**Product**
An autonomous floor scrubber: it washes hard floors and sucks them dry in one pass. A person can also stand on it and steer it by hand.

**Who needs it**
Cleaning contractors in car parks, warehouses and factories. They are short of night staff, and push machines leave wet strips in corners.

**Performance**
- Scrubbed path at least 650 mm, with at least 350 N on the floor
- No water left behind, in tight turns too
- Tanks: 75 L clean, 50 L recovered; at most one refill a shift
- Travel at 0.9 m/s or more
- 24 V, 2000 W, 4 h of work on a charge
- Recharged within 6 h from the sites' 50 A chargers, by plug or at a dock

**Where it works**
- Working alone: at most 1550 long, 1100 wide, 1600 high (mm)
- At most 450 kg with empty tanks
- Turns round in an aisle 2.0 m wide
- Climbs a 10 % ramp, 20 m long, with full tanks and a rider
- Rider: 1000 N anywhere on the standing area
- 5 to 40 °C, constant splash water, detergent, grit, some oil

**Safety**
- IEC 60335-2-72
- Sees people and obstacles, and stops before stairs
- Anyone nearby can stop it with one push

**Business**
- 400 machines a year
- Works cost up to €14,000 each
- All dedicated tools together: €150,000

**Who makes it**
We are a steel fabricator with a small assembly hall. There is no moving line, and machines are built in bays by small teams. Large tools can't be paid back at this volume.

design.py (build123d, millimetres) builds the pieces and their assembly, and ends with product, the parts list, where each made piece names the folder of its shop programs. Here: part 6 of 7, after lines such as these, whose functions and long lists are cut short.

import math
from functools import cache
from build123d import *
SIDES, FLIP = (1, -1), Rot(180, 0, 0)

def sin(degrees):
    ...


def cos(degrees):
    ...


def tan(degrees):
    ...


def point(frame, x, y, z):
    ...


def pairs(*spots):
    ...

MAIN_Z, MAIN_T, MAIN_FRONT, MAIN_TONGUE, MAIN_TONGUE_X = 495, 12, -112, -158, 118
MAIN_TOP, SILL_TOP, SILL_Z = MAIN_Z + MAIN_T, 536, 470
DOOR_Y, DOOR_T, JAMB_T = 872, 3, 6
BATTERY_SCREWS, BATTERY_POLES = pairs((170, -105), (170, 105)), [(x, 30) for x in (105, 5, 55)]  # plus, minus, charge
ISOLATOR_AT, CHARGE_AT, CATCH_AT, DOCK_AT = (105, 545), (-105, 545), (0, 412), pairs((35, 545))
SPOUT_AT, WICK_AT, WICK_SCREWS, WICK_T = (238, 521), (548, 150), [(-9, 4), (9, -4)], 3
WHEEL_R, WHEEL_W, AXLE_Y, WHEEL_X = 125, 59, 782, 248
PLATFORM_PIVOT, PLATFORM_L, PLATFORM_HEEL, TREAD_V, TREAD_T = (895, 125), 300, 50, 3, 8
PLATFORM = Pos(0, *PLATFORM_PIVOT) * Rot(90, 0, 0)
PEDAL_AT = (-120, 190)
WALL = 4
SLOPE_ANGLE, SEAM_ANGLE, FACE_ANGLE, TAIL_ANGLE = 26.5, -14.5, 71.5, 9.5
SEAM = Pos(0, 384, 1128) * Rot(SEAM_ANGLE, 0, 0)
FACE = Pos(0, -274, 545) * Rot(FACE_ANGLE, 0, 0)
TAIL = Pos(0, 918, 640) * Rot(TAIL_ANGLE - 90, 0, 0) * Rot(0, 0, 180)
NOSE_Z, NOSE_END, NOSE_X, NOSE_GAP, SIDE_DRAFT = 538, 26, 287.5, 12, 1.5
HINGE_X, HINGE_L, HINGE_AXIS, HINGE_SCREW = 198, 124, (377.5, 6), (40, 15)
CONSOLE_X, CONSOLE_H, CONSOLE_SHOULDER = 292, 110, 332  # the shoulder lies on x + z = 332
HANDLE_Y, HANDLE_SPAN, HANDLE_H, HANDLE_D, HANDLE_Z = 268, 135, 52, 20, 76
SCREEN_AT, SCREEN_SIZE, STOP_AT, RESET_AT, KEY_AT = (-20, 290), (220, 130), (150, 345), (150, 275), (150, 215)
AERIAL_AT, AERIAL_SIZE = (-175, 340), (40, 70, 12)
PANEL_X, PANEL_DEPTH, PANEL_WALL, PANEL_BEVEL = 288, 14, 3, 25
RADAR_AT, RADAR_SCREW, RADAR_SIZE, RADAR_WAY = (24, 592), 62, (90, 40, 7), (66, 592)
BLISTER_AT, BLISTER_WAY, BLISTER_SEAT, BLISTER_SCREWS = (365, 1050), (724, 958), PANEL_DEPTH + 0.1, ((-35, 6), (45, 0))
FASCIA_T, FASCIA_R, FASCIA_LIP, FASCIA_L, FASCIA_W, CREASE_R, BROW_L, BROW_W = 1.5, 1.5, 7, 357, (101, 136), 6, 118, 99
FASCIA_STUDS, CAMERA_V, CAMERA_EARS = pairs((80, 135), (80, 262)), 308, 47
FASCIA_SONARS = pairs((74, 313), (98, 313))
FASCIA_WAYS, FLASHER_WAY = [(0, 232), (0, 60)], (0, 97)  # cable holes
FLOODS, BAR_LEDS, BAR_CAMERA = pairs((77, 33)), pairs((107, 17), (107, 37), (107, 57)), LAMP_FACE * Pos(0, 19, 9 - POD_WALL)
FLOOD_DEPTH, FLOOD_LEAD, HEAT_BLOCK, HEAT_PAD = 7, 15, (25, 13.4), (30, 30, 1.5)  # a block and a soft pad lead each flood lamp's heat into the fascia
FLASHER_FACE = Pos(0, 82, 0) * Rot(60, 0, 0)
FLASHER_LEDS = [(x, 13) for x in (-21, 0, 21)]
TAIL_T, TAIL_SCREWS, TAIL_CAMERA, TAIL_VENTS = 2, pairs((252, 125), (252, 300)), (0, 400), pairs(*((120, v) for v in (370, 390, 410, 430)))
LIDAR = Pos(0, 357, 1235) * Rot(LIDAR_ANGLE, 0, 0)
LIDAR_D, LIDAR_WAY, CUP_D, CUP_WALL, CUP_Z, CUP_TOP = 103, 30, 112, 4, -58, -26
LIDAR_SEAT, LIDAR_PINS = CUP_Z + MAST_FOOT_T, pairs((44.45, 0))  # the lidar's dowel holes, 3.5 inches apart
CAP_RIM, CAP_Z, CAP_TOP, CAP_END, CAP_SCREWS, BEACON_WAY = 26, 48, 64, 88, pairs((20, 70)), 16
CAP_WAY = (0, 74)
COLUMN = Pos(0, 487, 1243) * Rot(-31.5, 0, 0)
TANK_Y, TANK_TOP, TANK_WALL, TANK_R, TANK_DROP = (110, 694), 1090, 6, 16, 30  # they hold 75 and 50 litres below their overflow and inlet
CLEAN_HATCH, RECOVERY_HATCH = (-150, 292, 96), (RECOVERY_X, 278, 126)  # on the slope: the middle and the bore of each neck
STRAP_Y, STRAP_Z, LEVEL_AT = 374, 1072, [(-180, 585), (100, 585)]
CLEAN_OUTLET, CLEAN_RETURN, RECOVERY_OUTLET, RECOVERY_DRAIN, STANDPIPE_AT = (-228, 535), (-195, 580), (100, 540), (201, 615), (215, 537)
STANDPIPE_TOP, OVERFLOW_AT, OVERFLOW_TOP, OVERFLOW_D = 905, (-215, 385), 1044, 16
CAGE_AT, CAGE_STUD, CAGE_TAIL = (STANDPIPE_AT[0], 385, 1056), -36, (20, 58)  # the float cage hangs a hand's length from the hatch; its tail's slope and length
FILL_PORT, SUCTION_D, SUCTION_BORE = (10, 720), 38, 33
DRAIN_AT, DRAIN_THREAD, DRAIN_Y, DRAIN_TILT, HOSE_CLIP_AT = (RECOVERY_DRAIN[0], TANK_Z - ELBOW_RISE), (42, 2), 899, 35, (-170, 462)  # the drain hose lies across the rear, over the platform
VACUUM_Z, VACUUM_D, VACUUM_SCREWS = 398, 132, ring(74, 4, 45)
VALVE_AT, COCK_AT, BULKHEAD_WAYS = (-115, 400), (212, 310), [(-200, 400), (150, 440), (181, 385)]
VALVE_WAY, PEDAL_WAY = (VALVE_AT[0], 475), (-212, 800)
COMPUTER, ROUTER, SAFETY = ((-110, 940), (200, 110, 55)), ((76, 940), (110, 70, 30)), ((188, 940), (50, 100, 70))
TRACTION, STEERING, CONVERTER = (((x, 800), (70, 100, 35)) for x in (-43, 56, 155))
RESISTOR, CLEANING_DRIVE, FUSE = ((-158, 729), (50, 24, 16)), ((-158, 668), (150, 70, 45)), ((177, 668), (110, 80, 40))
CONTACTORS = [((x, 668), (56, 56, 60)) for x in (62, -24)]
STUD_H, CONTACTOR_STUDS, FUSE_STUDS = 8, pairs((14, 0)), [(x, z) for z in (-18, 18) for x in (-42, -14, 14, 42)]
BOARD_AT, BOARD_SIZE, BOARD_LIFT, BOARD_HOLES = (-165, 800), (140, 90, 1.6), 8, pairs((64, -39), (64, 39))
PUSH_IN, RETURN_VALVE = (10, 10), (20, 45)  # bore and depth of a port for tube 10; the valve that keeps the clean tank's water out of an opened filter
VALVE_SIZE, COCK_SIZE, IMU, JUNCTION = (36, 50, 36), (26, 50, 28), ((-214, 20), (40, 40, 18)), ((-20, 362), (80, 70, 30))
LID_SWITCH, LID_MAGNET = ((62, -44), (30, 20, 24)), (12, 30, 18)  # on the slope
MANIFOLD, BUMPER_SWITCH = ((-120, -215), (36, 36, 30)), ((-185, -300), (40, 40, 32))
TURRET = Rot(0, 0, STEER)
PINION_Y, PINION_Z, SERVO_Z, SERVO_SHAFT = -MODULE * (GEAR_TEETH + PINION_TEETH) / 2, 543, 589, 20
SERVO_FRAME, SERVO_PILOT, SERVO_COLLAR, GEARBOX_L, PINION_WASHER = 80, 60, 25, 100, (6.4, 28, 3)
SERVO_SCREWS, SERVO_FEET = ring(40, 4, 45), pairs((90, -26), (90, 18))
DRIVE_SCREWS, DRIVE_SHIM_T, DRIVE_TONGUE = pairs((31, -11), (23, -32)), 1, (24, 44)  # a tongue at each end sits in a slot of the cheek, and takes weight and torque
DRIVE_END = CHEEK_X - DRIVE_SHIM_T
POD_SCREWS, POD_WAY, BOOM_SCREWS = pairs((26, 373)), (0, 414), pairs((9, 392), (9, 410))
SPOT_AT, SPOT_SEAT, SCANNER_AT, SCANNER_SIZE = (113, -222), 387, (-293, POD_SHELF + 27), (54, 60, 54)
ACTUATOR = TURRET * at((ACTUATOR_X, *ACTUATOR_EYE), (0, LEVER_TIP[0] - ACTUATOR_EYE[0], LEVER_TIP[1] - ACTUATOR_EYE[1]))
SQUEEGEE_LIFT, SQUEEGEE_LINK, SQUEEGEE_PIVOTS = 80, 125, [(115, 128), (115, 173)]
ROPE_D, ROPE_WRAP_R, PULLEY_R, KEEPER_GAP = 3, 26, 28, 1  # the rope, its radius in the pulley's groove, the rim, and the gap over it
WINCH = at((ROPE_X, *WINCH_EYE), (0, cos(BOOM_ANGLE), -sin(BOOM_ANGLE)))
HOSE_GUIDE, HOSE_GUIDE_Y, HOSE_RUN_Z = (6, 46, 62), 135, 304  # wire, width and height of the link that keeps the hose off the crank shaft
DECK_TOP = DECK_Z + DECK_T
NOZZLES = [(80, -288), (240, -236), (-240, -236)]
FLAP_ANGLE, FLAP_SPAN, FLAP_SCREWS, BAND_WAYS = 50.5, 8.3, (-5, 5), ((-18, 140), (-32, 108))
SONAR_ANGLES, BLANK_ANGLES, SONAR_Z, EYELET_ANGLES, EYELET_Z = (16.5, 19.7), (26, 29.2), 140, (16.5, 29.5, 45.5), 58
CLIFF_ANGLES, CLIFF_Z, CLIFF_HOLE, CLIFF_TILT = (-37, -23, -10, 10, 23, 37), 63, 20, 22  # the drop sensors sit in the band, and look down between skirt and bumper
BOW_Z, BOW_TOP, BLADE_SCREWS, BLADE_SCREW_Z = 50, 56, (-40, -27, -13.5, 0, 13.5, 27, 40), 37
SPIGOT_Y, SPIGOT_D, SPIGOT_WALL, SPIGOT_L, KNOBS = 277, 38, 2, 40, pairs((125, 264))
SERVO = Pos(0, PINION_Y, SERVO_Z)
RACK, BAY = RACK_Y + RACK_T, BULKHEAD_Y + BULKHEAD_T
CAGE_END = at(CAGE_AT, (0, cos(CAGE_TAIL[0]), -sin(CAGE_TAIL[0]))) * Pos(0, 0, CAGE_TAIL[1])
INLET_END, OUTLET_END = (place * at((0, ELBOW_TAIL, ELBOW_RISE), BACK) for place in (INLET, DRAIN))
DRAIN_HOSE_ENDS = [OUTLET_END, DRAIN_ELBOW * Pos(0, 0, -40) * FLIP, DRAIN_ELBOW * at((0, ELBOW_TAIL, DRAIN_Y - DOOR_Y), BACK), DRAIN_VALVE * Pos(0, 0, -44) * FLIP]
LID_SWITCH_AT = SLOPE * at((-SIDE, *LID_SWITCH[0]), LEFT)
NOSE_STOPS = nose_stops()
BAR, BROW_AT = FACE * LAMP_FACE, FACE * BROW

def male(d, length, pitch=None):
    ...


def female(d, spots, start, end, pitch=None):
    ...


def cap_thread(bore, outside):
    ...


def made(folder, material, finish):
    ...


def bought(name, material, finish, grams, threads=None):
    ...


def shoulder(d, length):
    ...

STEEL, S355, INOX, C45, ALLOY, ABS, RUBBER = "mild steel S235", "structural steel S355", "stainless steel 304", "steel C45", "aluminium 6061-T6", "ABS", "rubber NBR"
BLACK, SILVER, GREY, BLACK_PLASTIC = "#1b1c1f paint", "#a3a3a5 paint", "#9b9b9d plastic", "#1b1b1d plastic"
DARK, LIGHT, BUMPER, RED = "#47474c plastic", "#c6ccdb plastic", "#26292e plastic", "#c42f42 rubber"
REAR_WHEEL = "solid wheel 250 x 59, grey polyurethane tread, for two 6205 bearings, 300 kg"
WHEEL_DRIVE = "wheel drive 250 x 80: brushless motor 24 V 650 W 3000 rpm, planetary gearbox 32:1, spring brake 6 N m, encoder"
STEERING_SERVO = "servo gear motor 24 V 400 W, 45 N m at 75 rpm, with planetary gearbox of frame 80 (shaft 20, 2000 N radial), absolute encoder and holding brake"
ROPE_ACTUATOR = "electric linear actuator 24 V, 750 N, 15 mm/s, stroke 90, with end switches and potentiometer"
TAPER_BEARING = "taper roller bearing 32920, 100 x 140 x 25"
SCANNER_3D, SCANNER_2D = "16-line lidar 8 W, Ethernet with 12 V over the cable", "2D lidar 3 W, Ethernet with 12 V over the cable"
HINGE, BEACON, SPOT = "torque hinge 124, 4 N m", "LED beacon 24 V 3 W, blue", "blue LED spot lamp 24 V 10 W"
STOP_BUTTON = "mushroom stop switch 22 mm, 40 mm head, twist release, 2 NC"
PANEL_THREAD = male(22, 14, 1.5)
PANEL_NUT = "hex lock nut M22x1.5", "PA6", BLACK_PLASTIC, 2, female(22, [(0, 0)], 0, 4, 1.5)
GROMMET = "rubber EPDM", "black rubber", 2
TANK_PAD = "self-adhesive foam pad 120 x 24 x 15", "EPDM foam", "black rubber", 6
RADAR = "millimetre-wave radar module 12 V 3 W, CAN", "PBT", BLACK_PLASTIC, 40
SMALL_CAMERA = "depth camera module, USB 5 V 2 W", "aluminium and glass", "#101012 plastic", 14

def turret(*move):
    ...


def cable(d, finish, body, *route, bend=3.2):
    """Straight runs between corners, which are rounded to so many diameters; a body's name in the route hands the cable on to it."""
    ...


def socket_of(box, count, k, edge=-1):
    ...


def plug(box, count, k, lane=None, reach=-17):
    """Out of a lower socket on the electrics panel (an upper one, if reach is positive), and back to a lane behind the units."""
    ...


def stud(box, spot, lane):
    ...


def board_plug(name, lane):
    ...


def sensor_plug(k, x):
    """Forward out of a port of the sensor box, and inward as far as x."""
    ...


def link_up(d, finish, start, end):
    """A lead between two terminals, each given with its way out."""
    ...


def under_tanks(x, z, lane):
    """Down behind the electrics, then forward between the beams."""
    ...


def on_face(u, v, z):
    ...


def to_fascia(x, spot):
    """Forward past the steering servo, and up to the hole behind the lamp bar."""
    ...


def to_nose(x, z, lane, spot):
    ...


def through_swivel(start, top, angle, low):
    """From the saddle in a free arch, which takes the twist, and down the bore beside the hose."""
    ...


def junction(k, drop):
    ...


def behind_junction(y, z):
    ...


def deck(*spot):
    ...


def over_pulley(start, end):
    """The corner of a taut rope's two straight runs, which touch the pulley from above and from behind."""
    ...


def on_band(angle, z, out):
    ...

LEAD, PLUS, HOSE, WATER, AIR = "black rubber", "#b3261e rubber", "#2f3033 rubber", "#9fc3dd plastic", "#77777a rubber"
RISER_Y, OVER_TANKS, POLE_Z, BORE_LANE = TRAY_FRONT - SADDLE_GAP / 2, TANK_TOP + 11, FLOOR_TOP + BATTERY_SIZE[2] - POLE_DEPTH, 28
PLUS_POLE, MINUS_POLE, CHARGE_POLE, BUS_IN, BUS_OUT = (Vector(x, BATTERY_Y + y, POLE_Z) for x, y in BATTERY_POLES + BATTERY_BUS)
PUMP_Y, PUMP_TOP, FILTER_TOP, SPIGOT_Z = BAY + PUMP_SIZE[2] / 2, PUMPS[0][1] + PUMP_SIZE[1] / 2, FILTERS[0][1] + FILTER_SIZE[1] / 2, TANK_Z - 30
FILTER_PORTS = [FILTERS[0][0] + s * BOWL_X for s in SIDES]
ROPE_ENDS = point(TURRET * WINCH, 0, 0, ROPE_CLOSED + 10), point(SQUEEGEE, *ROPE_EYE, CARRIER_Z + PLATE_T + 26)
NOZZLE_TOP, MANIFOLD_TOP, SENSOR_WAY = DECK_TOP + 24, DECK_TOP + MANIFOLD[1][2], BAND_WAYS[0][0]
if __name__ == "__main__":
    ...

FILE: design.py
    # Supply: LiFePO4 battery 24 V 240 Ah (150 A, 250 A for 10 s), through the isolator and the 150 A fuse, on 35 mm2. The rated currents add to 110 A, all peaks together to 190 A.
    #   All returns meet on the fuse block's minus bar; the frame carries no current. Charging, 50 A: socket or dock contacts, 63 A fuse, the battery's charge port, which is dead until it sees a charger.
    #   24 V power, behind two contactors in series, on 16 mm2: traction drive (27 A, 65 A peak, fuse 60 A), steering drive (17 A, 30 A peak, fuse 30 A),
    #     cleaning drive (three brushes 7 A each, vacuum 21 A, two actuators 4 A each, 79 A peak, fuse 80 A).
    #   24 V control, ahead of the contactors: control board (7 A, fuse 10 A) with pumps, feed valve, lamps, beacon, level sensors and bumper switch; safety controller with both coils (1 A, fuse 3 A).
    #   12 V, 15 A, from the converter (fuse 15 A), on three leads: computer with touch screen; router with both lidars; sensor box with radars, sonars, drop sensors and inertial unit.
    #   5 V: each of the five cameras from its own USB socket; hand wheel encoder and pedal from the control board.
    # Wheel motor, its brake and encoder: traction drive, hybrid cable with 4 mm2 phases. Steering motor, its brake and encoder: steering drive, two cables. Both brakes close without power.
    # Brush motors with their Hall encoders and the actuators with their potentiometers: cleaning drive, swivel loom, junction box, one lead each.
    # The junction box also takes the control cable from the board's plug "Front unit" (bumper switch, drop sensors, spot lamps), Ethernet (floor scanner) and the sensor bus (12 V and CAN).
    # The console's stop button and the lid switch, two channels each, and the reset button have their own sockets on the safety controller; both front stop buttons are in series with the lid switch; key switch and bumper switch reach it by the board's plug "Safety".
    #   Any of them drops both contactors, and the computer stays on. The controller reads both mirror contacts, and closes the second contactor 2 s after the first, once the resistor across it has charged the drives.
    # Drive CAN, from end to end: computer, steering drive, traction drive, cleaning drive, battery, control board. Sensor CAN: computer, sensor box, one port for each lead.
    # The leads of battery, charging and drive supply are single cores, red and black. Every other lead is sheathed, with its supply, return and signal cores.
    # The lines through the swivel are made for torsion: each has 800 mm or more free between saddle and fork for its 135 degrees, and the hose turns in its cuffs.
    cables = [
        # Battery, contactors and the drives' supply
        cable(12, PLUS, "frame", PLUS_POLE, (PLUS_POLE.X, PLUS_POLE.Y, ISOLATOR_AT[1]), (ISOLATOR_AT[0], DOOR_Y - 45, ISOLATOR_AT[1])),
        link_up(12, PLUS, [(ISOLATOR_AT[0], 845, z) for z in (ISOLATOR_AT[1] + 10, 630)], stud(FUSE, FUSE_STUDS[3], 845)),
        link_up(12, PLUS, stud(FUSE, FUSE_STUDS[1], 815), stud(CONTACTORS[0], CONTACTOR_STUDS[0], 815)),
        link_up(12, PLUS, stud(CONTACTORS[0], CONTACTOR_STUDS[1], 815), stud(CONTACTORS[1], CONTACTOR_STUDS[1], 815)),
        link_up(12, PLUS, [*stud(CONTACTORS[1], CONTACTOR_STUDS[0], 810), (CONTACTORS[1][0][0] + 30, 825, 755), (90, 825, 775)], stud(FUSE, FUSE_STUDS[4], 825)),
        link_up(12, LEAD, [MINUS_POLE, (MINUS_POLE.X, MINUS_POLE.Y, 582)], plug(FUSE, 5, 0, reach=-40)),
        *(link_up(8, finish, stud(FUSE, FUSE_STUDS[pole], lane), plug(drive, 4, k, lane, -27))
          for finish, pole, lane, drive, k in ((PLUS, 5, 784, STEERING, 3), (LEAD, 6, 795, STEERING, 2), (PLUS, 7, 848, TRACTION, 3), (LEAD, 2, 858, TRACTION, 2))),
        link_up(8, PLUS, stud(FUSE, FUSE_STUDS[0], 786), plug(CLEANING_DRIVE, 6, 3, 786, -27)),
        link_up(8, LEAD, plug(FUSE, 5, 4, 800, -27), plug(CLEANING_DRIVE, 6, 2, 800, -27)),
        *(link_up(3, PLUS, stud(RESISTOR, (x, z), lane), stud(CONTACTORS[1], (x, z + 6), lane)) for lane, (x, z) in zip((800, 794), CONTACTOR_STUDS)),
        # Charging
        cable(7, PLUS, "frame", *((x, 845, CHARGE_AT[1] + z) for x, z in ((CHARGE_AT[0], 10), (CHARGE_AT[0], 34), (DOCK_AT[0][0], 34), (DOCK_AT[0][0], 10)))),
        cable(7, LEAD, "frame", (CHARGE_AT[0] + 10, 845, CHARGE_AT[1]), (DOCK_AT[1][0] - 10, 845, CHARGE_AT[1])),
        link_up(7, PLUS, [(DOCK_AT[0][0], y, CHARGE_AT[1]) for y in (DOOR_Y - 45, 790)] + [(120, 782, 584)], plug(FUSE, 5, 2, 778, -36)),
        link_up(7, LEAD, [(DOCK_AT[1][0], y, CHARGE_AT[1]) for y in (DOOR_Y - 45, 803)] + [(20, 803, 578)], plug(FUSE, 5, 3, 803, -44)),
        link_up(7, PLUS, [CHARGE_POLE, (CHARGE_POLE.X, CHARGE_POLE.Y, 550), (90, 762, 590)], plug(FUSE, 5, 1, 772, -24)),
        # Control supplies, safety controller and computer
        link_up(5, LEAD, plug(FUSE, 3, 0, 766, 17), board_plug("24 V in", 766)),
        link_up(4, LEAD, plug(FUSE, 3, 1, 756, 14), plug(CONVERTER, 2, 0, 756, -14)),
        link_up(4, LEAD, plug(FUSE, 3, 2, 772, 14), plug(SAFETY, 3, 2, 772)),
        *(link_up(4, LEAD, plug(SAFETY, 3, k, lane), [*plug(contactor, 1, 0, lane + 60), (contactor[0][0], lane + 60, 730)]) for k, (contactor, lane) in enumerate(zip(CONTACTORS, (812, 820)))),
        link_up(5, LEAD, stud(SAFETY, (0, 0), 826), board_plug("Safety", 826)),
        link_up(5, LEAD, plug(CONVERTER, 2, 0, 790, 17), plug(COMPUTER, 5, 4, 790)),
        link_up(4, LEAD, plug(CONVERTER, 2, 1, 760, 14), plug(ROUTER, 3, 2, 760)),
        link_up(5, LEAD, plug(COMPUTER, 5, 4, reach=17), plug(ROUTER, 2, 0, reach=37)),
        link_up(3, LEAD, plug(ROUTER, 2, 1, 750, 60), [point(SEAM, AERIAL_AT[0] + x, AERIAL_AT[1], CONSOLE_H - WALL - z) for x, z in ((0, AERIAL_SIZE[2]), (0, 60))]),
        # Drive CAN
        link_up(4, LEAD, plug(COMPUTER, 5, 3, 760), plug(STEERING, 2, 1, 760, 14)),
        link_up(4, LEAD, plug(STEERING, 2, 0, reach=14), plug(TRACTION, 2, 1, reach=14)),
        link_up(4, LEAD, plug(TRACTION, 2, 0, 756, 14), [*plug(CLEANING_DRIVE, 6, 0, 764), (-216, 764, 720)]),
        link_up(4, LEAD, plug(CLEANING_DRIVE, 6, 1, 812, -40), [BUS_IN, BUS_IN + Vector(0, 0, 130)]),
        link_up(4, LEAD, [BUS_OUT, BUS_OUT + Vector(0, 0, 110)], board_plug("CAN", 842)),
        # Through the swivel
        cable(15, LEAD, "frame", socket_of(CLEANING_DRIVE, 6, 5), (socket_of(CLEANING_DRIVE, 6, 5).X, RACK + 19.5, 528), (-98, RISER_Y, 528), *through_swivel((-98, RISER_Y), 850, 180, 356), behind_junction(10, -6)),
        cable(14, LEAD, "frame", *plug(TRACTION, 4, 0, 814, -45), *under_tanks(-80, 528, 814), *through_swivel((-80, RISER_Y), 830, 143, 420), turret(-60, 16, 320), turret(-60, 16, WHEEL_R + 47)),
        cable(8, LEAD, "frame", *board_plug("Front unit", 776), *under_tanks(-113, 520, 776), *through_swivel((-113, RISER_Y), 868, 209, 372), behind_junction(4, 10)),
        cable(6, LEAD, "frame", *plug(ROUTER, 3, 0, 866, -22), *under_tanks(-56, 518, 810), *through_swivel((-56, RISER_Y), 880, 228, 352), behind_junction(-3, -10)),
        cable(5, LEAD, "frame", *sensor_plug(8, 150), *through_swivel((150, -40), 860, 272, 360), turret(-40, -34, 360), behind_junction(-14, -2)),
        cable(10, WATER, "frame", (VALVE_AT[0], 477, 425), (VALVE_AT[0], 477, 545), (-124, RISER_Y, 545), *through_swivel((-124, RISER_Y), 884, 250, 305), turret(-45, -120, 305),
              "deck", deck(*MANIFOLD[0], 215), deck(*MANIFOLD[0], MANIFOLD_TOP)),
        cable(SUCTION_D, HOSE, "frame", INLET_END.position, (0, 0, INLET_END.position.Z - INLET_END.position.Y * tan(SLOPE_ANGLE)), "fork", turret(0, 0, HOSE_RUN_Z),
              "squeegee", turret(0, SPIGOT_Y, HOSE_RUN_Z - 8), turret(0, SPIGOT_Y, SQUEEGEE_LIFT + BOW_Z + 1 + SPIGOT_L), bend=3.05),
        # Front unit
        *(cable(6, LEAD, "fork", *junction(k, 21), turret(-100, -125 - 8 * k, 305), turret(70, -135 - 8 * k, 305), turret(100 + 8 * k, -150 - 8 * k, 375 - 10 * k), turret(135, -195, 350 - 8 * k),
                "deck", *(deck(*spot) for spot in way_on)) for k, way_on in enumerate((((150, -150, 200), (190, -158, 200)), ((100, -235, 200), (42, -262, 200))))),
        cable(6, LEAD, "fork", *junction(4, 21), turret(-150, 0, 300), turret(-150, -60, 335), "deck", deck(-150, -150, 200), deck(-190, -158, 200)),
        cable(5, LEAD, "fork", *junction(2, 18), turret(-135, -40, 303), "deck", deck(-170, -240, 190), deck(-170, -330, SONAR_Z), on_band(*BAND_WAYS[0], -60), on_band(*BAND_WAYS[0], 3)),
        cable(3, LEAD, "deck", on_band(SENSOR_WAY, SONAR_Z - 3, 3), on_band(CLIFF_ANGLES[1], CLIFF_Z + 13, 3)),
        *(cable(3, LEAD, "deck", *(on_band(a + 1.7 + (b - a - 3.4) * k / 4, CLIFF_Z, 3) for k in range(5))) for a, b in zip(CLIFF_ANGLES, CLIFF_ANGLES[1:])),
        cable(3, LEAD, "deck", on_band(SENSOR_WAY + 0.5, SONAR_Z, 3), *(on_band(a, SONAR_Z - 12, 3) for a in range(-12, 13, 4)), on_band(SONAR_ANGLES[0], SONAR_Z, 3)),
        *(cable(3, LEAD, "deck", *(on_band(s * a, SONAR_Z - 4, 3) for a in SONAR_ANGLES)) for s in SIDES),
        cable(10, AIR, "deck", *(on_band(a, BAND_WAYS[1][1], 6.5) for a in range(-55, 56, 5))),  # the bumper's pressure tube
        cable(4, AIR, "deck", on_band(*BAND_WAYS[1], 2), on_band(*BAND_WAYS[1], -32), deck(BUMPER_SWITCH[0][0] - 12, BUMPER_SWITCH[0][1] - 20, BAND_WAYS[1][1])),
        cable(4, LEAD, "fork", *junction(3, 26), turret(-142, -40, 295), "deck", deck(-180, -232, 185), deck(*BUMPER_SWITCH[0], 160), deck(*BUMPER_SWITCH[0], DECK_TOP + BUMPER_SWITCH[1][2])),
        cable(5, LEAD, "fork", behind_junction(-8, 4), turret(-50, -36, 366), turret(-40, -80, 320), turret(60, -122, 318), "deck actuator", point(ACTUATOR, 0, 42, -25), point(ACTUATOR, 0, 42, 18)),
        cable(5, LEAD, "fork", behind_junction(-10, -13), turret(-45, -38, 349), turret(10, -75, 360), point(TURRET * WINCH, 0, 42, -20), point(TURRET * WINCH, 0, 42, 18)),
        cable(5, LEAD, "fork", behind_junction(-3, 17), turret(-50, -30, 379), turret(0, -75, POD_WAY[1]), turret(0, SCANNER_AT[0] + 30, POD_WAY[1])),
        *(cable(4, LEAD, "fork", behind_junction(-12 + 2 * s, 11 + s), turret(-52, -42 + 2 * s, 373), turret(6 * s, -80, POD_WAY[1]), turret(6 * s, -180, POD_WAY[1]), turret(48 * s, -180, 410), turret(48 * s, -180, 342),
                turret(SPOT_AT[0] * s, -160, 342), turret(SPOT_AT[0] * s, -160, 417), turret(SPOT_AT[0] * s, SPOT_AT[1] + 40, 417)) for s in SIDES),
        *(cable(6, WATER, "deck", deck(MANIFOLD[0][0] + dx, MANIFOLD[0][1] + dy, MANIFOLD_TOP), deck(MANIFOLD[0][0] + dx, MANIFOLD[0][1] + dy, z), *(deck(*spot, z) for spot in (*via, nozzle)), deck(*nozzle, NOZZLE_TOP))
          for nozzle, dx, dy, z, via in zip(NOZZLES, (11, 11, -11), (-11, 11, -11), (150, 140, 150), ([(60, -215)], [(120, -215)], []))),
        cable(ROPE_D, "stainless steel", "squeegee rod", ROPE_ENDS[0], "fork", over_pulley(*ROPE_ENDS), "carrier", ROPE_ENDS[1], bend=ROPE_WRAP_R / ROPE_D),
        # Steering servo and nose
        *(cable(d, LEAD, "frame", *plug(STEERING, 4, k, lane, -27), *under_tanks(x, 530, lane), (x, RISER_Y, SERVO_Z + GEARBOX_L + 80), *(point(SERVO, u, 12 - 24 * k, GEARBOX_L + 80) for u in (x, 44)))
          for k, d, x, lane in ((0, 8, 71, 788), (1, 6, 82, 822))),
        cable(4, LEAD, "frame", *board_plug("Lamp bar", 836), *to_nose(63, 516, 812, (1.5, -2)), on_face(1.5, -2, 11), point(BAR, FLOODS[0][0] - FLOOD_LEAD, FLOODS[0][1], -9.2)),
        cable(3, LEAD, "frame", *(point(BAR, x - s * FLOOD_LEAD, v, -8.5) for s, (x, v) in zip(SIDES, FLOODS))),
        *(cable(3, LEAD, "frame", point(BAR, x + s * FLOOD_LEAD, v, -8.5), point(BAR, *marker, -8.5)) for s, (x, v), marker in zip(SIDES, FLOODS, BAR_LEDS[2:])),
        *(cable(3, LEAD, "frame", point(BAR, *a, -7.5), point(BAR, *b, -7.5)) for a, b in zip(BAR_LEDS, BAR_LEDS[2:])),

        cable(3, LEAD, "frame", *board_plug("Flasher", 842), *to_nose(47, 512, 816, (0, 5)), on_face(0, 5, -7), point(FACE, 60, 288, -7), point(FACE, 60, FASCIA_L, -7),
              point(BROW_AT, 0, 60, -7), point(BROW_AT, 0, FLASHER_WAY[1] - 0.5, -7), point(BROW_AT, 0, FLASHER_WAY[1] - 0.5, 8.5)),
        *(cable(3, LEAD, "frame", point(BROW_AT * FLASHER_FACE, *a, -7.5), point(BROW_AT * FLASHER_FACE, *b, -7.5)) for a, b in zip(FLASHER_LEDS, FLASHER_LEDS[1:])),
        cable(3, LEAD, "frame", *plug(COMPUTER, 5, 1, 852), *to_nose(42, 518, 810, (-2.2, -1.5)), on_face(-2.2, -1.5, 9), point(FACE * BAR_CAMERA, -2.2, 0, -6.5)),
        cable(5, LEAD, "frame", *plug(COMPUTER, 5, 2, 858), *under_tanks(91, 512, 814), (91, RISER_Y, 824), (60, -60, 824), point(FACE, 34, CAMERA_V + 6, -55), point(FACE, 34, CAMERA_V + 6, -24)),
        # Sensor box: its supply and its bus, then one lead for each radar, the inertial unit and each pair of sonars
        link_up(5, LEAD, [*plug(CONVERTER, 2, 1, 808), (122, 808, 620), *under_tanks(122, 520, 808), (122, RISER_Y, 770)], sensor_plug(4, 200)),
        link_up(4, LEAD, [*plug(COMPUTER, 5, 0, 848), *under_tanks(116, 514, 818), (116, RISER_Y, 786)], sensor_plug(5, 200)),
        *(cable(3, LEAD, "frame", *sensor_plug(k, 225 - 8 * k), (225 - 8 * k, *RADAR_WAY[:1], RADAR_WAY[1] + 30 * k), *([(-200, RADAR_WAY[0], 622), (-230, *RADAR_WAY)] if k else []), (s * 292, *RADAR_WAY), (s * 292, *RADAR_AT),
                (s * (PANEL_X + PANEL_DEPTH), *RADAR_AT)) for k, s in enumerate(SIDES)),
        cable(4, LEAD, "frame", *sensor_plug(2, 205), (160, 72, 632), (-160, 72, 632), (IMU[0][0], -40, 590), (IMU[0][0], -40, MAIN_TOP + 6), (IMU[0][0], -6, MAIN_TOP + 6)),
        cable(4, LEAD, "frame", *sensor_plug(3, 190), (85, -70, 620), (85, -180, 610), point(FACE, 0, 60, -45), point(FACE, 0, 60, 0)),
        *(cable(3, LEAD, "frame", *sensor_plug(6 + k, 180), (92 + 3 * s, -70, 755), *to_fascia(92 + 3 * s, (3 * s, 2)), on_face(3 * s, 2, -7), point(FACE, 60 * s, 280, -7), point(FACE, x, v - 14, -10.5), point(FACE, x, v - 3, -10.5))
          for k, (s, (x, v)) in enumerate(zip(SIDES, FASCIA_SONARS))),
        *(cable(3, LEAD, "frame", point(FACE, *a, -10.5), point(FACE, *b, -10.5)) for a, b in zip(FASCIA_SONARS, FASCIA_SONARS[2:])),
        # Mast, console and sides
        cable(6, LEAD, "frame", *plug(ROUTER, 3, 1, 790, -22), (100, 745, OVER_TANKS), (0, 600, OVER_TANKS), (0, 440, OVER_TANKS + 8), point(LIDAR, 0, LIDAR_WAY, -124), point(LIDAR, 0, LIDAR_WAY, LIDAR_SEAT)),
        cable(4, LEAD, "frame", *board_plug("Wheel", 782), (-150, 770, 1000), (-150, 720, OVER_TANKS), (6, 600, OVER_TANKS), point(LIDAR, 4, 72, -143), point(LIDAR, 4, 72, -50), point(COLUMN, 4, -10, -32)),
        cable(3, LEAD, "frame", *board_plug("Beacon", 790), (-156, 770, 1000), (-156, 720, OVER_TANKS), (-6, 600, OVER_TANKS), point(LIDAR, -4, 70, -143), point(LIDAR, 0, 70, -50), point(LIDAR, *CAP_WAY, 10),
              point(LIDAR, *CAP_WAY, 48), point(LIDAR, 0, BEACON_WAY, 48), point(LIDAR, 0, BEACON_WAY, CAP_TOP)),
        link_up(5, LEAD, plug(SAFETY, 3, 1, reach=40), [point(SEAM, *STOP_AT, z) for z in (CONSOLE_H - 47, 20)]),
        link_up(4, LEAD, [*plug(SAFETY, 3, 0, reach=60), (165, 722, OVER_TANKS + 4)], [point(SEAM, *RESET_AT, z) for z in (CONSOLE_H - 40, 44)]),
        link_up(4, LEAD, [*board_plug("Key", 796), (-60, 780, 1010), (120, 715, OVER_TANKS + 8)], [point(SEAM, *KEY_AT, z) for z in (CONSOLE_H - 40, 44)]),
        link_up(4, LEAD, [*plug(SAFETY, 3, 2, 792, 17), (-40, 822, 900), *under_tanks(-46, 548, 806), (-46, RISER_Y, 650), (-60, RISER_Y + 14, 690), (-150, RISER_Y + 14, 700), (-190, RISER_Y, 900)], [point(LID_SWITCH_AT, 0, 0, z) for z in (LID_SWITCH[1][2], 70)]),
        link_up(4, LEAD, [point(LID_SWITCH_AT, -8, 0, z) for z in (LID_SWITCH[1][2], 60)], [point(NOSE_STOPS[1], -4, 0, z) for z in (-47, -80)]),
        link_up(4, LEAD, [*(point(NOSE_STOPS[1], 4, 0, z) for z in (-47, -75)), (-160, -85, 885), (160, -85, 885)], [point(NOSE_STOPS[0], 0, 0, z) for z in (-47, -75)]),
        link_up(6, LEAD, plug(COMPUTER, 5, 3, reach=40), [point(SEAM, SCREEN_AT[0], SCREEN_AT[1] + 50, z) for z in (CONSOLE_H - 26, 40)]),
        link_up(4, LEAD, plug(COMPUTER, 5, 2, 785, 14), [point(TAIL, *TAIL_CAMERA, z) for z in (-25, -42)]),
        *(cable(4, LEAD, "frame", *plug(COMPUTER, 5, 1 - k, 800 - 24 * k, 14), (s * 256, 800 - 24 * k, 1000), (s * 256, *BLISTER_WAY), (s * 294, *BLISTER_WAY), (s * 290, *BLISTER_AT),
                (s * (PANEL_X + PANEL_DEPTH + 6), *BLISTER_AT)) for k, s in enumerate(SIDES)),
        *(cable(4, LEAD, "frame", *board_plug(name, 764), (x, 764, OVER_TANKS), (*spot, TANK_TOP + 30), (*spot, TANK_TOP + 12)) for name, x, spot in zip(("Clean level", "Dirty level"), (-172, -140), LEVEL_AT)),
        cable(5, LEAD, "frame", *board_plug("Pedal", 830), (-190, 830, 620), (*PEDAL_WAY, 560), (*PEDAL_WAY, 125), (-150, 850, 95), "platform", point(PLATFORM, PEDAL_AT[0], -20, -25), point(PLATFORM, *PEDAL_AT, -12),
              point(PLATFORM, *PEDAL_AT, TREAD_V + TREAD_T)),
        # Vacuum and water
        cable(7, LEAD, "frame", socket_of(CLEANING_DRIVE, 6, 4), (socket_of(CLEANING_DRIVE, 6, 4).X, RACK + 19.5, 492), (-20, 540, 492), (-20, 540, VACUUM_Z + 63)),
        *(cable(4, LEAD, "frame", *board_plug(name, 790), (s * 92, 790, 498), (s * 75, 700, 485), (s * 165, 553, 485), (s * 165, 553, PUMP_TOP - 14)) for s, name in zip(SIDES, ("Return pump", "Feed pump"))),
        cable(4, LEAD, "frame", *board_plug("Valve", 768), (-104, 768, 515), (-107, 472, 524), (-107, 472, 425)),
        cable(SUCTION_D, HOSE, "frame", CAGE_END.position, point(CAGE_END, 0, 0, (STANDPIPE_AT[1] - CAGE_END.position.Y) / cos(CAGE_TAIL[0])), (*STANDPIPE_AT, STANDPIPE_TOP), bend=3.05),
        cable(SUCTION_D, HOSE, "frame", (*STANDPIPE_AT, SPIGOT_Z), (*STANDPIPE_AT, VACUUM_Z), (92, BAY + 36, VACUUM_Z), bend=3.05),
        cable(SUCTION_D, HOSE, "frame", *(end.position for end in DRAIN_HOSE_ENDS[:2])),
        cable(SUCTION_D, HOSE, "frame", DRAIN_HOSE_ENDS[2].position, point(DRAIN_HOSE_ENDS[2], 0, 0, (DRAIN_HOSE_ENDS[2].position.Z - HOSE_CLIP_AT[1]) / sin(DRAIN_TILT)), DRAIN_HOSE_ENDS[3].position),
        cable(OVERFLOW_D, WATER, "frame", (*OVERFLOW_AT, SPIGOT_Z), (*OVERFLOW_AT, SILL_Z + 5)),  # open below the main plate
        cable(10, WATER, "frame", (SPOUT_AT[0], MAIN_FRONT + 18, SPOUT_AT[1]), (SPOUT_AT[0], -30, SPOUT_AT[1]), (185, 46, 660), (FILL_PORT[0], 46, FILL_PORT[1]), (FILL_PORT[0], TANK_Y[0] - 30, FILL_PORT[1])),
        cable(10, WATER, "frame", (*CLEAN_OUTLET, SPIGOT_Z), (*CLEAN_OUTLET, 480), (-181, 550, 430), (-181, PUMP_Y, 370), (-181, PUMP_Y, PUMP_TOP)),
        cable(10, WATER, "frame", (-149, PUMP_Y, PUMP_TOP), (-149, PUMP_Y + 10, 375), (-200, 550, 400), (-200, 460, 400), (VALVE_AT[0] - 18, 475, 400)),
        cable(10, WATER, "frame", (*RECOVERY_OUTLET, SPIGOT_Z), (*RECOVERY_OUTLET, 490), (150, 550, 440), (150, 455, 440), (218, 470, 400), (218, 481, COCK_AT[1] + 25)),
        cable(10, WATER, "frame", (206, 478, COCK_AT[1] + 25), (181, 446, 388), (181, PUMP_Y + 2, 388), (181, PUMP_Y, PUMP_TOP)),
        cable(10, WATER, "frame", (149, PUMP_Y, PUMP_TOP), (154, PUMP_Y, 372), (80, PUMP_Y, 372), (FILTER_PORTS[0], PUMP_Y, FILTER_TOP), bend=3.05),
        cable(10, WATER, "frame", *((s * FILTER_PORTS[1], PUMP_Y, FILTER_TOP + z) for s, z in ((1, 0), (1, 32), (-1, 32), (-1, 0))), bend=3.05),
        cable(10, WATER, "frame", (-FILTER_PORTS[0], PUMP_Y, FILTER_TOP + RETURN_VALVE[1] - PUSH_IN[1]), (-FILTER_PORTS[0], PUMP_Y, 440), (CLEAN_RETURN[0], 560, 485), (*CLEAN_RETURN, SPIGOT_Z - 20), (*CLEAN_RETURN, SPIGOT_Z)),
    ]

    product = {
        "name": "autonomous floor scrubber robot",
        "yearly": 400,
        "pieces": {
            "Side plate": made("side_plate", STEEL, BLACK),
            "Main plate": made("main_plate", STEEL, BLACK),
            "Apron": made("apron", STEEL, BLACK),
            "Nose floor": made("nose_floor", STEEL, BLACK),
            "Beam": made("beam", STEEL, BLACK),
            "Bulkhead": made("bulkhead", STEEL, BLACK),
            "Battery floor": made("battery_floor", STEEL, BLACK),
            "Battery guide": made("battery_guide", STEEL, BLACK),
            "Wheel plate": made("wheel_plate", STEEL, BLACK),
            "Corner plate": made("corner_plate", STEEL, BLACK),
            "Door frame": made("door_frame", STEEL, BLACK),
            "Tank tray": made("tank_tray", STEEL, BLACK),
            "Electrics panel": made("electrics_panel", STEEL, BLACK),
            "Tail bracket": made("tail_bracket", STEEL, BLACK),
            "Nose bracket": made("nose_bracket", STEEL, BLACK),
            "Catch tab": made("catch_tab", STEEL, BLACK),
            "Stub axle": made("stub_axle", C45, "zinc steel"),
            "Axle washer": bought("large washer ISO 7093 M10", "steel", "zinc steel", 12),
            "Axle screw": {"bought": "ISO7380 M10x20"},
            "Wheel bearing inner": {"bought": "BEARING 6205"},
            "Wheel bearing outer": {"bought": "BEARING 6205"},
            "Wheel spacer": bought("spacer sleeve 25.2 x 32 x 13", "steel", "zinc steel", 31),
            "Rear wheel": bought(REAR_WHEEL, "PA6", "#b4b4b2 plastic", 1500),
            "Rear tyre": bought(REAR_WHEEL, "polyurethane", "#858583 rubber", 800),
            "Wheel cap": bought("hub cap for a 52 bore", "PP", "#4a4c52 plastic", 12),
            "Battery door": made("battery_door", STEEL, BLACK),
            "Door screw": {"bought": "ISO7380 M6x10"},
            "Platform catch": bought("pot magnet 25 x 9 with M5 stud, 120 N", "steel and NdFeB", "zinc steel", 32, male(5, 8)),
            "Hose clip": bought("pipe clip 40 with M5 stud", "PA6", BLACK_PLASTIC, 6, male(5, 8)),
            "Catch nut": {"bought": "ISO4032 M5"},
            "Platform cheek": made("platform_cheek", STEEL, BLACK),
            "Platform tread": made("platform_tread", STEEL, BLACK),
            "Platform mat": made("platform_mat", RUBBER, "black rubber"),
            "Platform bush": bought("flanged plain bush 20 x 23 x 9, steel-backed PTFE", "steel", "zinc steel", 9),
            "Platform rod": made("platform_rod", "stainless steel 303", "stainless steel"),
            "Platform washer": bought("penny washer 6.4 x 25 x 1.5", "steel", "zinc steel", 5),
            "Platform screw": {"bought": "ISO7380 M6x12"},
            "Pedal": bought("flat accelerator pedal 5 V, Hall sensor, signal 0.5 to 4.5 V", "PA6", "#3a3a3c plastic", 140, female(4, pairs((30, 0)), 0, 6.5)),
            "Pedal screw": {"bought": "ISO7380 M4x14"},
            "Static wick": bought("anti-static discharge wick", "stainless steel", "stainless steel", 30),
            "Wick screw": {"bought": "ISO4762 M5x8"},
            "Fill spout": bought("fill elbow 22 with non-return valve and M16 bulkhead thread", "PA6", "#77777a plastic", 40, male(16, 18, 1.5)),
            "Spout nut": bought("hex lock nut M16x1.5", "brass", "nickel", 3, female(16, [(0, 0)], 0, 2.8, 1.5)),
            "Plumbing guard": made("plumbing_guard", STEEL, BLACK),
            "Guard screw": {"bought": "ISO4762 M5x8"},
            "Service cover": made("service_cover", STEEL, BLACK),
            "Service screw": {"bought": "ISO7380 M5x8"},
            "Battery": bought("LiFePO4 battery 24 V 240 Ah with BMS (150 A, 250 A for 10 s), protection, thermistors, CAN, touch-proof plug poles and a separate charge port", "steel case", "#2c3138 paint", 60000, female(8, BATTERY_SCREWS, 0, 16)),
            "Battery screw": {"bought": "ISO4762 M8x20"},
            "Isolator": bought("battery isolator switch 200 A, 22 mm panel hole", "PA6", "#c0281e plastic", 160, PANEL_THREAD),
            "Charge socket": bought("charge socket 24 V 60 A, keyed, 22 mm panel hole", "PA6", BLACK_PLASTIC, 90, PANEL_THREAD),
            "Dock contact": bought("docking contact 60 A in an insulating body, 22 mm panel hole", "PA6 and nickel-plated copper", "copper", 90, PANEL_THREAD),
            "Drain elbow": bought("bulkhead elbow M42x2, two hose tails 38", "PP", BLACK_PLASTIC, 60, male(DRAIN_THREAD[0], 16, DRAIN_THREAD[1])),
            "Drain nut": bought("hex lock nut M42x2", "PP", BLACK_PLASTIC, 7, female(DRAIN_THREAD[0], [(0, 0)], 0, 8, DRAIN_THREAD[1])),
            "Drain valve": bought("hose-end drain valve with turning grip, tail 38", "PP", BLACK_PLASTIC, 70),
            "Rear panel nut": bought(*PANEL_NUT),
            "Vacuum motor": bought("bypass vacuum motor 24 V 500 W, brushless", "steel and PA6", BLACK_PLASTIC, 2900),
            "Vacuum screw": {"bought": "ISO4762 M5x10"},
            "Pump": bought("diaphragm water pump 24 V 40 W, 4 L/min, push-in ports 10", "PP and steel", "#30343a plastic", 900),
            "Water filter": bought("twin cartridge water filter, screw bowls, push-in ports 10", "PP", "#7fa8cc plastic", 700),
            "Return valve": bought("non-return valve, stem 10 to push-in port 10, opens at 0.03 bar", "acetal", "#77777a plastic", 18),
            "Feed valve": bought("water solenoid valve 24 V 8 W", "PA6 and brass", BLACK_PLASTIC, 180),
            "Drain cock": bought("strainer with drain cock G1/2", "nickel-plated brass", "chrome", 240),
            "Plumbing screw": {"bought": "ISO4762 M4x8"},
            "Hose grommet": bought("push-in grommet 26 for 6 mm plate", *GROMMET),
            "Clean tank": made("clean_tank", "HDPE", "#56606a plastic"),
            "Recovery tank": made("recovery_tank", "HDPE", "#3c4046 plastic"),
            "Feed spigot": bought("spin-weld push-in fitting for tube 10", "HDPE", "white plastic", 6),
            "Hose spigot": bought("spin-weld hose elbow 38 with an inner tail", "HDPE", "white plastic", 40),
            "Drain spigot": bought("spin-weld hose elbow 38", "HDPE", "white plastic", 36),
            "Standpipe": bought("spin-weld standpipe 38", "HDPE", "white plastic", 110),
            "Cage stud": bought("spin-weld snap stud 12", "HDPE", "white plastic", 4),
            "Float cage": bought("float shut-off cage with ball and foam air filter, tail 38", "PP", "white plastic", 60),
            "Overflow pipe": bought("spin-weld overflow and breather standpipe 20, push-in end for tube 16", "HDPE", "white plastic", 60),
            "Level sensor": bought("capacitive tank level sensor 500, 24 V, signal 0 to 10 V", "stainless steel and PP", "stainless steel", 130),
            "Sensor bush": bought("sealing bush 10 x 16", "rubber EPDM", "black rubber", 3),
            "Debris basket": bought("debris basket 0.7 L with 3 mm slots, to push on a 38 tail", "PP", "#d8c030 plastic", 80),
            "Clean neck": bought("spin-weld threaded tank neck 110", "HDPE", "white plastic", 55, cap_thread(CLEAN_HATCH[2], True)),
            "Clean gasket": bought("flat gasket 96 x 110 x 2", "rubber EPDM", "black rubber", 4),
            "Tank cap": bought("screw cap for a tank neck 110", "PP", "#2457b0 plastic", 45, cap_thread(CLEAN_HATCH[2], False)),
            "Recovery neck": bought("spin-weld threaded tank neck 140", "HDPE", "white plastic", 72, cap_thread(RECOVERY_HATCH[2], True)),
            "Recovery gasket": bought("flat gasket 126 x 140 x 2", "rubber EPDM", "black rubber", 5),
            "Recovery cap": bought("screw cap for a tank neck 140", "PP", BLACK_PLASTIC, 70, cap_thread(RECOVERY_HATCH[2], False)),
            "Hose cuff": bought("swivel cuff 38 for a spiral stretch hose 32", "rubber EPDM", "black rubber", 20),
            "Drain cuff": bought("end of a stretch drain hose 32 with its worm-drive clip", "rubber EPDM", "black rubber", 30),
            "Tank strap": made("tank_strap", STEEL, "zinc steel"),
            "Strap pad": bought(*TANK_PAD),
            "Tray pad": bought(*TANK_PAD),
            "Strap screw": {"bought": "ISO7380 M5x12"},
            "Cable saddle": bought("cable clamp saddle 92 x 16 with a foam lining", "PA6", BLACK_PLASTIC, 12),
            "Saddle screw": {"bought": "ISO4762 M4x8"},
            "Computer": bought("fanless navigation computer 12 V 60 W: five USB, two CAN, Ethernet, screen port", "aluminium", "#2a2c30 paint", 2200),
            "Router": bought("cellular and Wi-Fi router 12 V 8 W with Ethernet switch, two ports with 12 V over the cable, aerial socket", "aluminium", "#50565e paint", 320),
            "Converter": bought("DC-DC converter 24 V to 12 V 15 A, three fused outputs", "aluminium", "aluminium", 480),
            "Servo drive": bought("servo drive 24 V 40 A, 100 A peak, CAN in and out, brake output", "aluminium", "#1f4f8a paint", 520),
            "Cleaning drive": bought("six-channel motor driver 24 V for brushes, vacuum and actuators, 80 A, CAN in and out", "aluminium", "aluminium", 900),
            "Contactor": bought("sealed contactor 24 V 200 A with mirror contact and covered studs, coil 0.4 A", "PA6", BLACK_PLASTIC, 430),
            "Precharge resistor": bought("aluminium-housed resistor 22 ohm 50 W", "aluminium", "aluminium", 35),
            "Safety controller": bought("two-channel safety controller 24 V with monitored reset, two timed contactor outputs and mirror-contact feedback", "PA6", "#d8c030 plastic", 240),
            "Main fuse": bought("covered fuse block with minus bar: 150 A, 63 A, 15 A, 10 A and 3 A, and on a switched bar 80 A, 60 A and 30 A", "PA6", "#c0281e plastic", 560),
            "Rack screw": {"bought": "ISO4762 M4x8"},
            "Control board": made("control_board", "FR4", "green plastic"),
            "Board standoff": bought("hexagon standoff M3 x 8, male and female", "brass", "nickel", 2, male(3, 5) + female(3, [(0, 0)], BOARD_LIFT, 1)),
            "Board screw": {"bought": "ISO4762 M3x6"},
            "Inertial unit": bought("inertial measurement unit 12 V, CAN", "aluminium", "#b8541c paint", 70),
            "Inertial screw": {"bought": "ISO4762 M4x10"},
            "Sensor box": bought("sealed CAN hub and 12 V distributor, seven fused ports, IP67", "PA6", BLACK_PLASTIC, 190),
            "Sensor box screw": {"bought": "ISO4762 M4x10"},
            "Nose grommet": bought("push-in cable grommet 24 for 3 mm sheet", *GROMMET),
            "Nose": made("nose", ABS, DARK),
            "Nose nut": bought(*PANEL_NUT),
            "Fascia": made("fascia", INOX, "stainless steel"),
            "Fascia standoff": bought("weld standoff M5 x 10.5, tapped through", INOX, "stainless steel", 4, female(5, [(0, 0)], 0, NOSE_GAP - FASCIA_T)),
            "Fascia grommet": bought("push-in cable grommet 16 for 1.5 mm sheet", *GROMMET),
            "Fascia screw": {"bought": "ISO4762 M5x16"},
            "Nose camera": bought("depth camera, USB 5 V 3 W", "aluminium and glass", "#101012 plastic", 75),
            "Camera screw": {"bought": "ISO4762 M5x10"},
            "Fascia sonar": bought("ultrasonic sensor 12 V, CAN, looped, snap-in 16", "ABS", "#d6d6d6 plastic", 9),
            "Lamp bar": made("lamp_bar", ABS, GREY),
            "Flood lamp": bought("LED flood lamp module 24 V 5 W", "aluminium and PC", "#f4f1d8 plastic", 18),
            "Heat block": made("heat_block", ALLOY, "aluminium"),
            "Heat pad": bought("self-adhesive thermal gap pad 30 x 30 x 1.5, 3 W/m K", "silicone", "grey rubber", 4),
            "Marker lamp": bought("LED marker lamp 24 V 0.5 W", "PC", "#eef2f8 plastic", 2),
            "Floor camera": bought(*SMALL_CAMERA),
            "Nose radar cover": made("nose_radar_cover", ABS, GREY),
            "Nose radar": bought(*RADAR),
            "Flasher pod": made("flasher_pod", ABS, GREY),
            "Fitting screw": {"bought": "TAPPING 4.8x13"},
            "Lid": made("lid", ABS, DARK),
            "Lid pull": bought("flush pull, snap-in 36", "PA6", BLACK_PLASTIC, 12),
            "Lid switch": bought("magnetic safety switch 24 V, two channels, looped, switches at 15 mm", "PBT", "#d8c030 plastic", 30),
            "Lid magnet": bought("coded magnet for a safety switch", "ABS and ferrite", "#d8c030 plastic", 15),
            "Lid catch": bought("block magnet catch 24 x 18 x 21, 30 N", "ABS and NdFeB", BLACK_PLASTIC, 25),
            "Lid switch screw": {"bought": "ISO4762 M4x10"},
            "Hinge base": bought(HINGE, "zinc", "#38383b paint", 260, female(5, pairs(HINGE_SCREW), -6, 1.5)),
            "Hinge leaf": bought(HINGE, "zinc", "#38383b paint", 130, female(5, pairs((HINGE_SCREW[0], -HINGE_SCREW[1])), -6, 1.5)),
            "Hinge tab": bought("self-adhesive stainless wear strip 40 x 8 x 2", INOX, "stainless steel", 5),
            "Lid screw": {"bought": "ISO7380 M5x12"},
            "Hinge screw": {"bought": "ISO7380 M5x20"},
            "Hinge washer": bought("large washer ISO 7093 M5", "steel", "zinc steel", 1),
            "Top cover": made("top_cover", ABS, DARK),
            "Cover washer": bought("large washer ISO 7093 M5", "steel", "zinc steel", 1),
            "Cover screw": {"bought": "ISO7380 M5x16"},
            "Console": made("console", ABS, "#b3b0aa paint"),
            "Handle bracket": made("handle_bracket", STEEL, "zinc steel"),
            "Grab handle": bought("inclined bow handle 20 x 135, M8", "aluminium", "#151517 paint", 160, female(8, pairs((HANDLE_SPAN / 2, 0)), 0, 14)),
            "Handle sleeve": bought("spacer sleeve 8.4 x 13 x 4", "steel", "zinc steel", 2),
            "Handle screw": {"bought": "ISO7380 M8x20"},
            "Mast bridge": made("mast_bridge", S355, "zinc steel"),
            "Bridge rib": made("bridge_rib", STEEL, "zinc steel"),
            "Bridge leg screw": {"bought": "ISO7380 M6x12"},
            "Console screw": {"bought": "ISO7380 M5x12"},
            "Touch screen": bought("touch screen 10 inch, 12 V 8 W, with adhesive gasket", "glass and aluminium", "#0c0e12 plastic", 750),
            "Stop button": bought(STOP_BUTTON, "PA6", "#e8c21c plastic", 50, PANEL_THREAD),
            "Stop button head": bought(STOP_BUTTON, "PA6", "#d0201c plastic", 15),
            "Reset button": bought("flush push button 22 mm, 1 NO, blue", "PA6", "#2457b0 plastic", 30, PANEL_THREAD),
            "Key switch": bought("key selector switch 22 mm, off, manual, automatic", "zinc", "chrome", 70, PANEL_THREAD),
            "Console nut": bought(*PANEL_NUT),
            "Aerial": bought("self-adhesive cellular and Wi-Fi aerial", "ABS", BLACK_PLASTIC, 35),
            "Mast foot": made("mast_foot", STEEL, BLACK),
            "Mast neck": made("mast_neck", STEEL, BLACK),
            "Mast cheek": made("mast_cheek", STEEL, BLACK),
            "Mast front": made("mast_front", STEEL, BLACK),
            "Column plate": made("column_plate", STEEL, BLACK),
            "Lidar floor": made("lidar_floor", STEEL, BLACK),
            "Lidar ring": made("lidar_ring", STEEL, BLACK),
            "Mast sleeve": bought("spacer sleeve 5.3 x 10 x 8", "steel", "zinc steel", 4),
            "Mast screw": {"bought": "ISO4762 M5x20"},
            "Neck screw": {"bought": "ISO7380 M4x6"},
            "Lidar": bought(SCANNER_3D, "aluminium", "aluminium", 790, female(6, [(0, 0)], LIDAR_SEAT, LIDAR_SEAT + 11)),
            "Lidar window": bought(SCANNER_3D, "PC", "#0d4a66 plastic", 40),
            "Lidar pin": bought("slotted spring pin ISO 8752 4 x 10, heavy duty", "spring steel", "zinc steel", 0.6),
            "Lidar screw": {"bought": "ISO4762 M6x16"},
            "Mast cap": made("mast_cap", ABS, BLACK_PLASTIC),
            "Mast cap screw": {"bought": "TAPPING 4.8x19"},
            "Beacon base": bought(BEACON, "ABS", BLACK_PLASTIC, 80, female(5, [(0, 0)], 0, 11)),
            "Beacon dome": bought(BEACON, "PC", "#2457b0 plastic", 25),
            "Beacon screw": {"bought": "ISO4762 M5x12"},
            "Column housing": made("column_housing", ALLOY, "black anodised aluminium"),
            "Column screw": {"bought": "ISO4762 M5x12"},
            "Column bearing outer": {"bought": "BEARING 6003"},
            "Column bearing inner": {"bought": "BEARING 6003"},
            "Column spacer": bought("spacer sleeve 17.2 x 22 x 24", "steel", "zinc steel", 28),
            "Column drag ring": {"bought": "ORING 22x3.5"},
            "Column shaft": made("column_shaft", C45, "zinc steel"),
            "Column key": bought("parallel key DIN 6885 A 5 x 5 x 20", "steel", "steel", 4),
            "Hand wheel": bought("three-spoke steering wheel 300 with spinner, bore 17 keyed", "polyurethane on steel", "#1c1c1e plastic", 1300),
            "Hand wheel washer": bought("large washer ISO 7094 M6", "steel", "zinc steel", 5),
            "Hand wheel screw": {"bought": "ISO4762 M6x12"},
            "Hand wheel cap": bought("steering wheel centre cap", "PP", BLACK_PLASTIC, 14),
            "Encoder magnet screw": bought("encoder magnet carrier screw M6", "stainless steel and NdFeB", "stainless steel", 14, male(6, 10)),
            "Column encoder": bought("magnetic angle encoder 12 bit, two channels, 5 V", "aluminium", "aluminium", 40),
            "Encoder screw": {"bought": "ISO4762 M3x16"},
            "Tail cover": made("tail_cover", STEEL, BLACK),
            "Vent baffle": made("vent_baffle", STEEL, BLACK),
            "Tail screw": {"bought": "ISO7380 M5x8"},
            "Rear camera": bought("rear camera, USB 5 V 2 W, 22 mm panel hole", "ABS", BLACK_PLASTIC, 45, PANEL_THREAD),
            "Rear camera nut": bought(*PANEL_NUT),
            "Left panel": made("left_panel", ABS, LIGHT),
            "Right panel": made("right_panel", ABS, LIGHT),
            "Panel clip": bought("bonded push-in panel clip 8, standoff 17", "PC-ABS", "white plastic", 3),
            "Plate grommet": bought("push-in cable grommet 16 for 6 mm plate", *GROMMET),
            "Sheet grommet": bought("push-in cable grommet 12 for 3 mm sheet", *GROMMET),
            "Small grommet": bought("push-in cable grommet 12 for 5 mm plate", *GROMMET),
            "Left blister": made("left_blister", ABS, "#b4b7c0 plastic"),
            "Right blister": made("right_blister", ABS, "#b4b7c0 plastic"),
            "Side camera": bought(*SMALL_CAMERA),
            "Side radar cover": made("side_radar_cover", ABS, "#c2c8d6 plastic"),
            "Side radar": bought(*RADAR),
            "Panel screw": {"bought": "TAPPING 4.8x13"},
            "Swivel housing": made("swivel_housing", C45, "zinc steel"),
            "Swivel screw": {"bought": "ISO4762 M6x20"},
            "Swivel bearing cup": bought(TAPER_BEARING, "bearing steel 100Cr6", "ground steel", 380),
            "Swivel bearing cone": bought(TAPER_BEARING, "bearing steel 100Cr6", "ground steel", 760),
            "Swivel seal": bought("rotary shaft seal 120 x 140 x 12, NBR", "rubber NBR", "black rubber", 90),
            "Dust collar": bought("rubber dust sleeve 166 x 27", "rubber NBR", "#3a3f48 rubber", 50),
            "Swivel spindle": made("swivel_spindle", C45, "blackened steel"),
            "Swivel liner": bought("flanged plain bush 75 x 80 x 52, plastic", "acetal", "white plastic", 45),
            "Gear key": bought("parallel key DIN 6885 A 12 x 8 x 32", "steel", "steel", 22),
            "Steering gear": made("steering_gear", C45, "blackened steel"),
            "Spindle nut": bought("self-locking slotted lock nut KM20, M100x2", "steel", "blackened steel", 700, female(100, [(0, 0)], 0, 18, 2)),
            "Servo bridge": made("servo_bridge", STEEL, "zinc steel"),
            "Bridge screw": {"bought": "ISO4762 M8x16"},
            "Steering gearbox": bought(STEERING_SERVO, "steel", "aluminium", 2500, female(6, SERVO_SCREWS, 0, 14)),
            "Steering motor": bought(STEERING_SERVO, "aluminium and steel", "#1b1b1d paint", 1800),
            "Steering shaft": bought(STEERING_SERVO, "steel", "ground steel", 230, female(6, [(0, 0)], PINION_Z + 0.5 - SERVO_Z, PINION_Z + 16.5 - SERVO_Z)),
            "Servo screw": {"bought": "ISO4762 M6x16"},
            "Steering pinion": made("steering_pinion", C45, "blackened steel"),
            "Pinion washer": bought("shaft end washer 6.4 x 28 x 3", "steel", "zinc steel", 14),
            "Pinion screw": {"bought": "ISO4762 M6x16"},
            "Steering stop": bought("polyurethane sleeve 20 x 33, to stretch over 16", "TPU", "#c9c27e rubber", 5),
            "Stop post": bought("spacer sleeve 8.4 x 16 x 25", "steel", "zinc steel", 29),
            "Stop screw": {"bought": "ISO4762 M8x35"},
            "Swivel dish": made("swivel_dish", STEEL, BLACK),
            "Dish rim": bought("welded wire ring 4 x 252", STEEL, BLACK, 80),
            "Dish screw": {"bought": "ISO7380 M5x8"},
            "Fork top": made("fork_top", STEEL, SILVER),
            "Spindle screw": {"bought": "ISO4762 M6x20"},
            "Fork cheek": made("fork_cheek", STEEL, SILVER),
            "Fork front": made("fork_front", STEEL, SILVER),
            "Fork grommet": bought("push-in cable grommet 24 for 6 mm plate", *GROMMET),
            "Fork rear": made("fork_rear", S355, SILVER),
            "Spot arm": made("spot_arm", STEEL, SILVER),
            "Actuator bracket": made("actuator_bracket", STEEL, SILVER),
            "Drive housing": bought(WHEEL_DRIVE, "steel", "#26272a paint", 2100, female(8, DRIVE_SCREWS, DRIVE_END, DRIVE_END - 12)),
            "Drive stub": bought(WHEEL_DRIVE, "steel", "#26272a paint", 1600, female(8, DRIVE_SCREWS, -DRIVE_END, 12 - DRIVE_END)),
            "Drive stator": bought(WHEEL_DRIVE, "electrical steel and copper", "copper", 900),
            "Drive brake": bought(WHEEL_DRIVE, "steel", "zinc steel", 450),
            "Drive encoder": bought(WHEEL_DRIVE, "FR4 and PA6", "green plastic", 20),
            "Drive rotor": bought(WHEEL_DRIVE, "steel and NdFeB", "ground steel", 580),
            "Drive gear set": bought(WHEEL_DRIVE, "steel", "blackened steel", 1400),
            "Drive bearing inner": bought(WHEEL_DRIVE, "bearing steel 100Cr6", "ground steel", 120),
            "Drive bearing outer": bought(WHEEL_DRIVE, "bearing steel 100Cr6", "ground steel", 190),
            "Drive seal": bought(WHEEL_DRIVE, "rubber NBR", "black rubber", 40),
            "Drive hub": bought(WHEEL_DRIVE, "cast iron", "#26272a paint", 6500),
            "Drive tyre": bought(WHEEL_DRIVE, "polyurethane", "#55565a rubber", 1400),
            "Drive shim": made("drive_shim", INOX, "stainless steel"),
            "Drive screw": {"bought": "ISO4762 M8x20"},
            "Junction box": bought("sealed junction box with keyed sockets, IP65", "PA6", BLACK_PLASTIC, 220),
            "Junction screw": {"bought": "ISO4762 M4x10"},
            "Scanner bracket": made("scanner_bracket", STEEL, BLACK),
            "Scanner bracket screw": {"bought": "ISO4762 M5x12"},
            "Sensor pod": made("sensor_pod", ABS, "#232325 plastic"),
            "Scanner bezel": made("scanner_bezel", INOX, "stainless steel"),
            "Pod screw": {"bought": "TAPPING 4.8x19"},
            "Floor scanner": bought(SCANNER_2D, "aluminium", BLACK_PLASTIC, 210, female(5, pairs((16, 8)), -27, -17)),
            "Scanner window": bought(SCANNER_2D, "glass", "#3f6a1c plastic", 12),
            "Scanner screw": {"bought": "ISO4762 M5x12"},
            "Spot lamp": bought(SPOT, "aluminium", "#19191b paint", 380, female(8, [(0, 0)], 0, 12)),
            "Spot lens": bought(SPOT, "glass", "chrome", 20),
            "Spot screw": {"bought": "ISO4762 M8x18"},
            "Boom": made("boom", STEEL, BLACK),
            "Boom foot": made("boom_foot", STEEL, BLACK),
            "Pulley plate": made("pulley_plate", STEEL, BLACK),
            "Hose guide": bought("welded oval link 6 x 46 x 62", STEEL, BLACK, 45),
            "Boom screw": {"bought": "ISO7380 M6x16"},
            "Rope pulley": bought("rope sheave 56 for 3 mm wire, bushed bore 10", "stainless steel", "stainless steel", 230),
            "Pulley pin": shoulder(10, 30),
            "Rope keeper": shoulder(10, 30),
            "Squeegee actuator": bought(ROPE_ACTUATOR, "aluminium", "aluminium", 520),
            "Squeegee actuator motor": bought(ROPE_ACTUATOR, "steel", "#1b1b1d paint", 330),
            "Squeegee actuator rod": bought(ROPE_ACTUATOR, "stainless steel", "chrome", 270),
            "Actuator bolt": {"bought": "ISO4762 M10x60"},
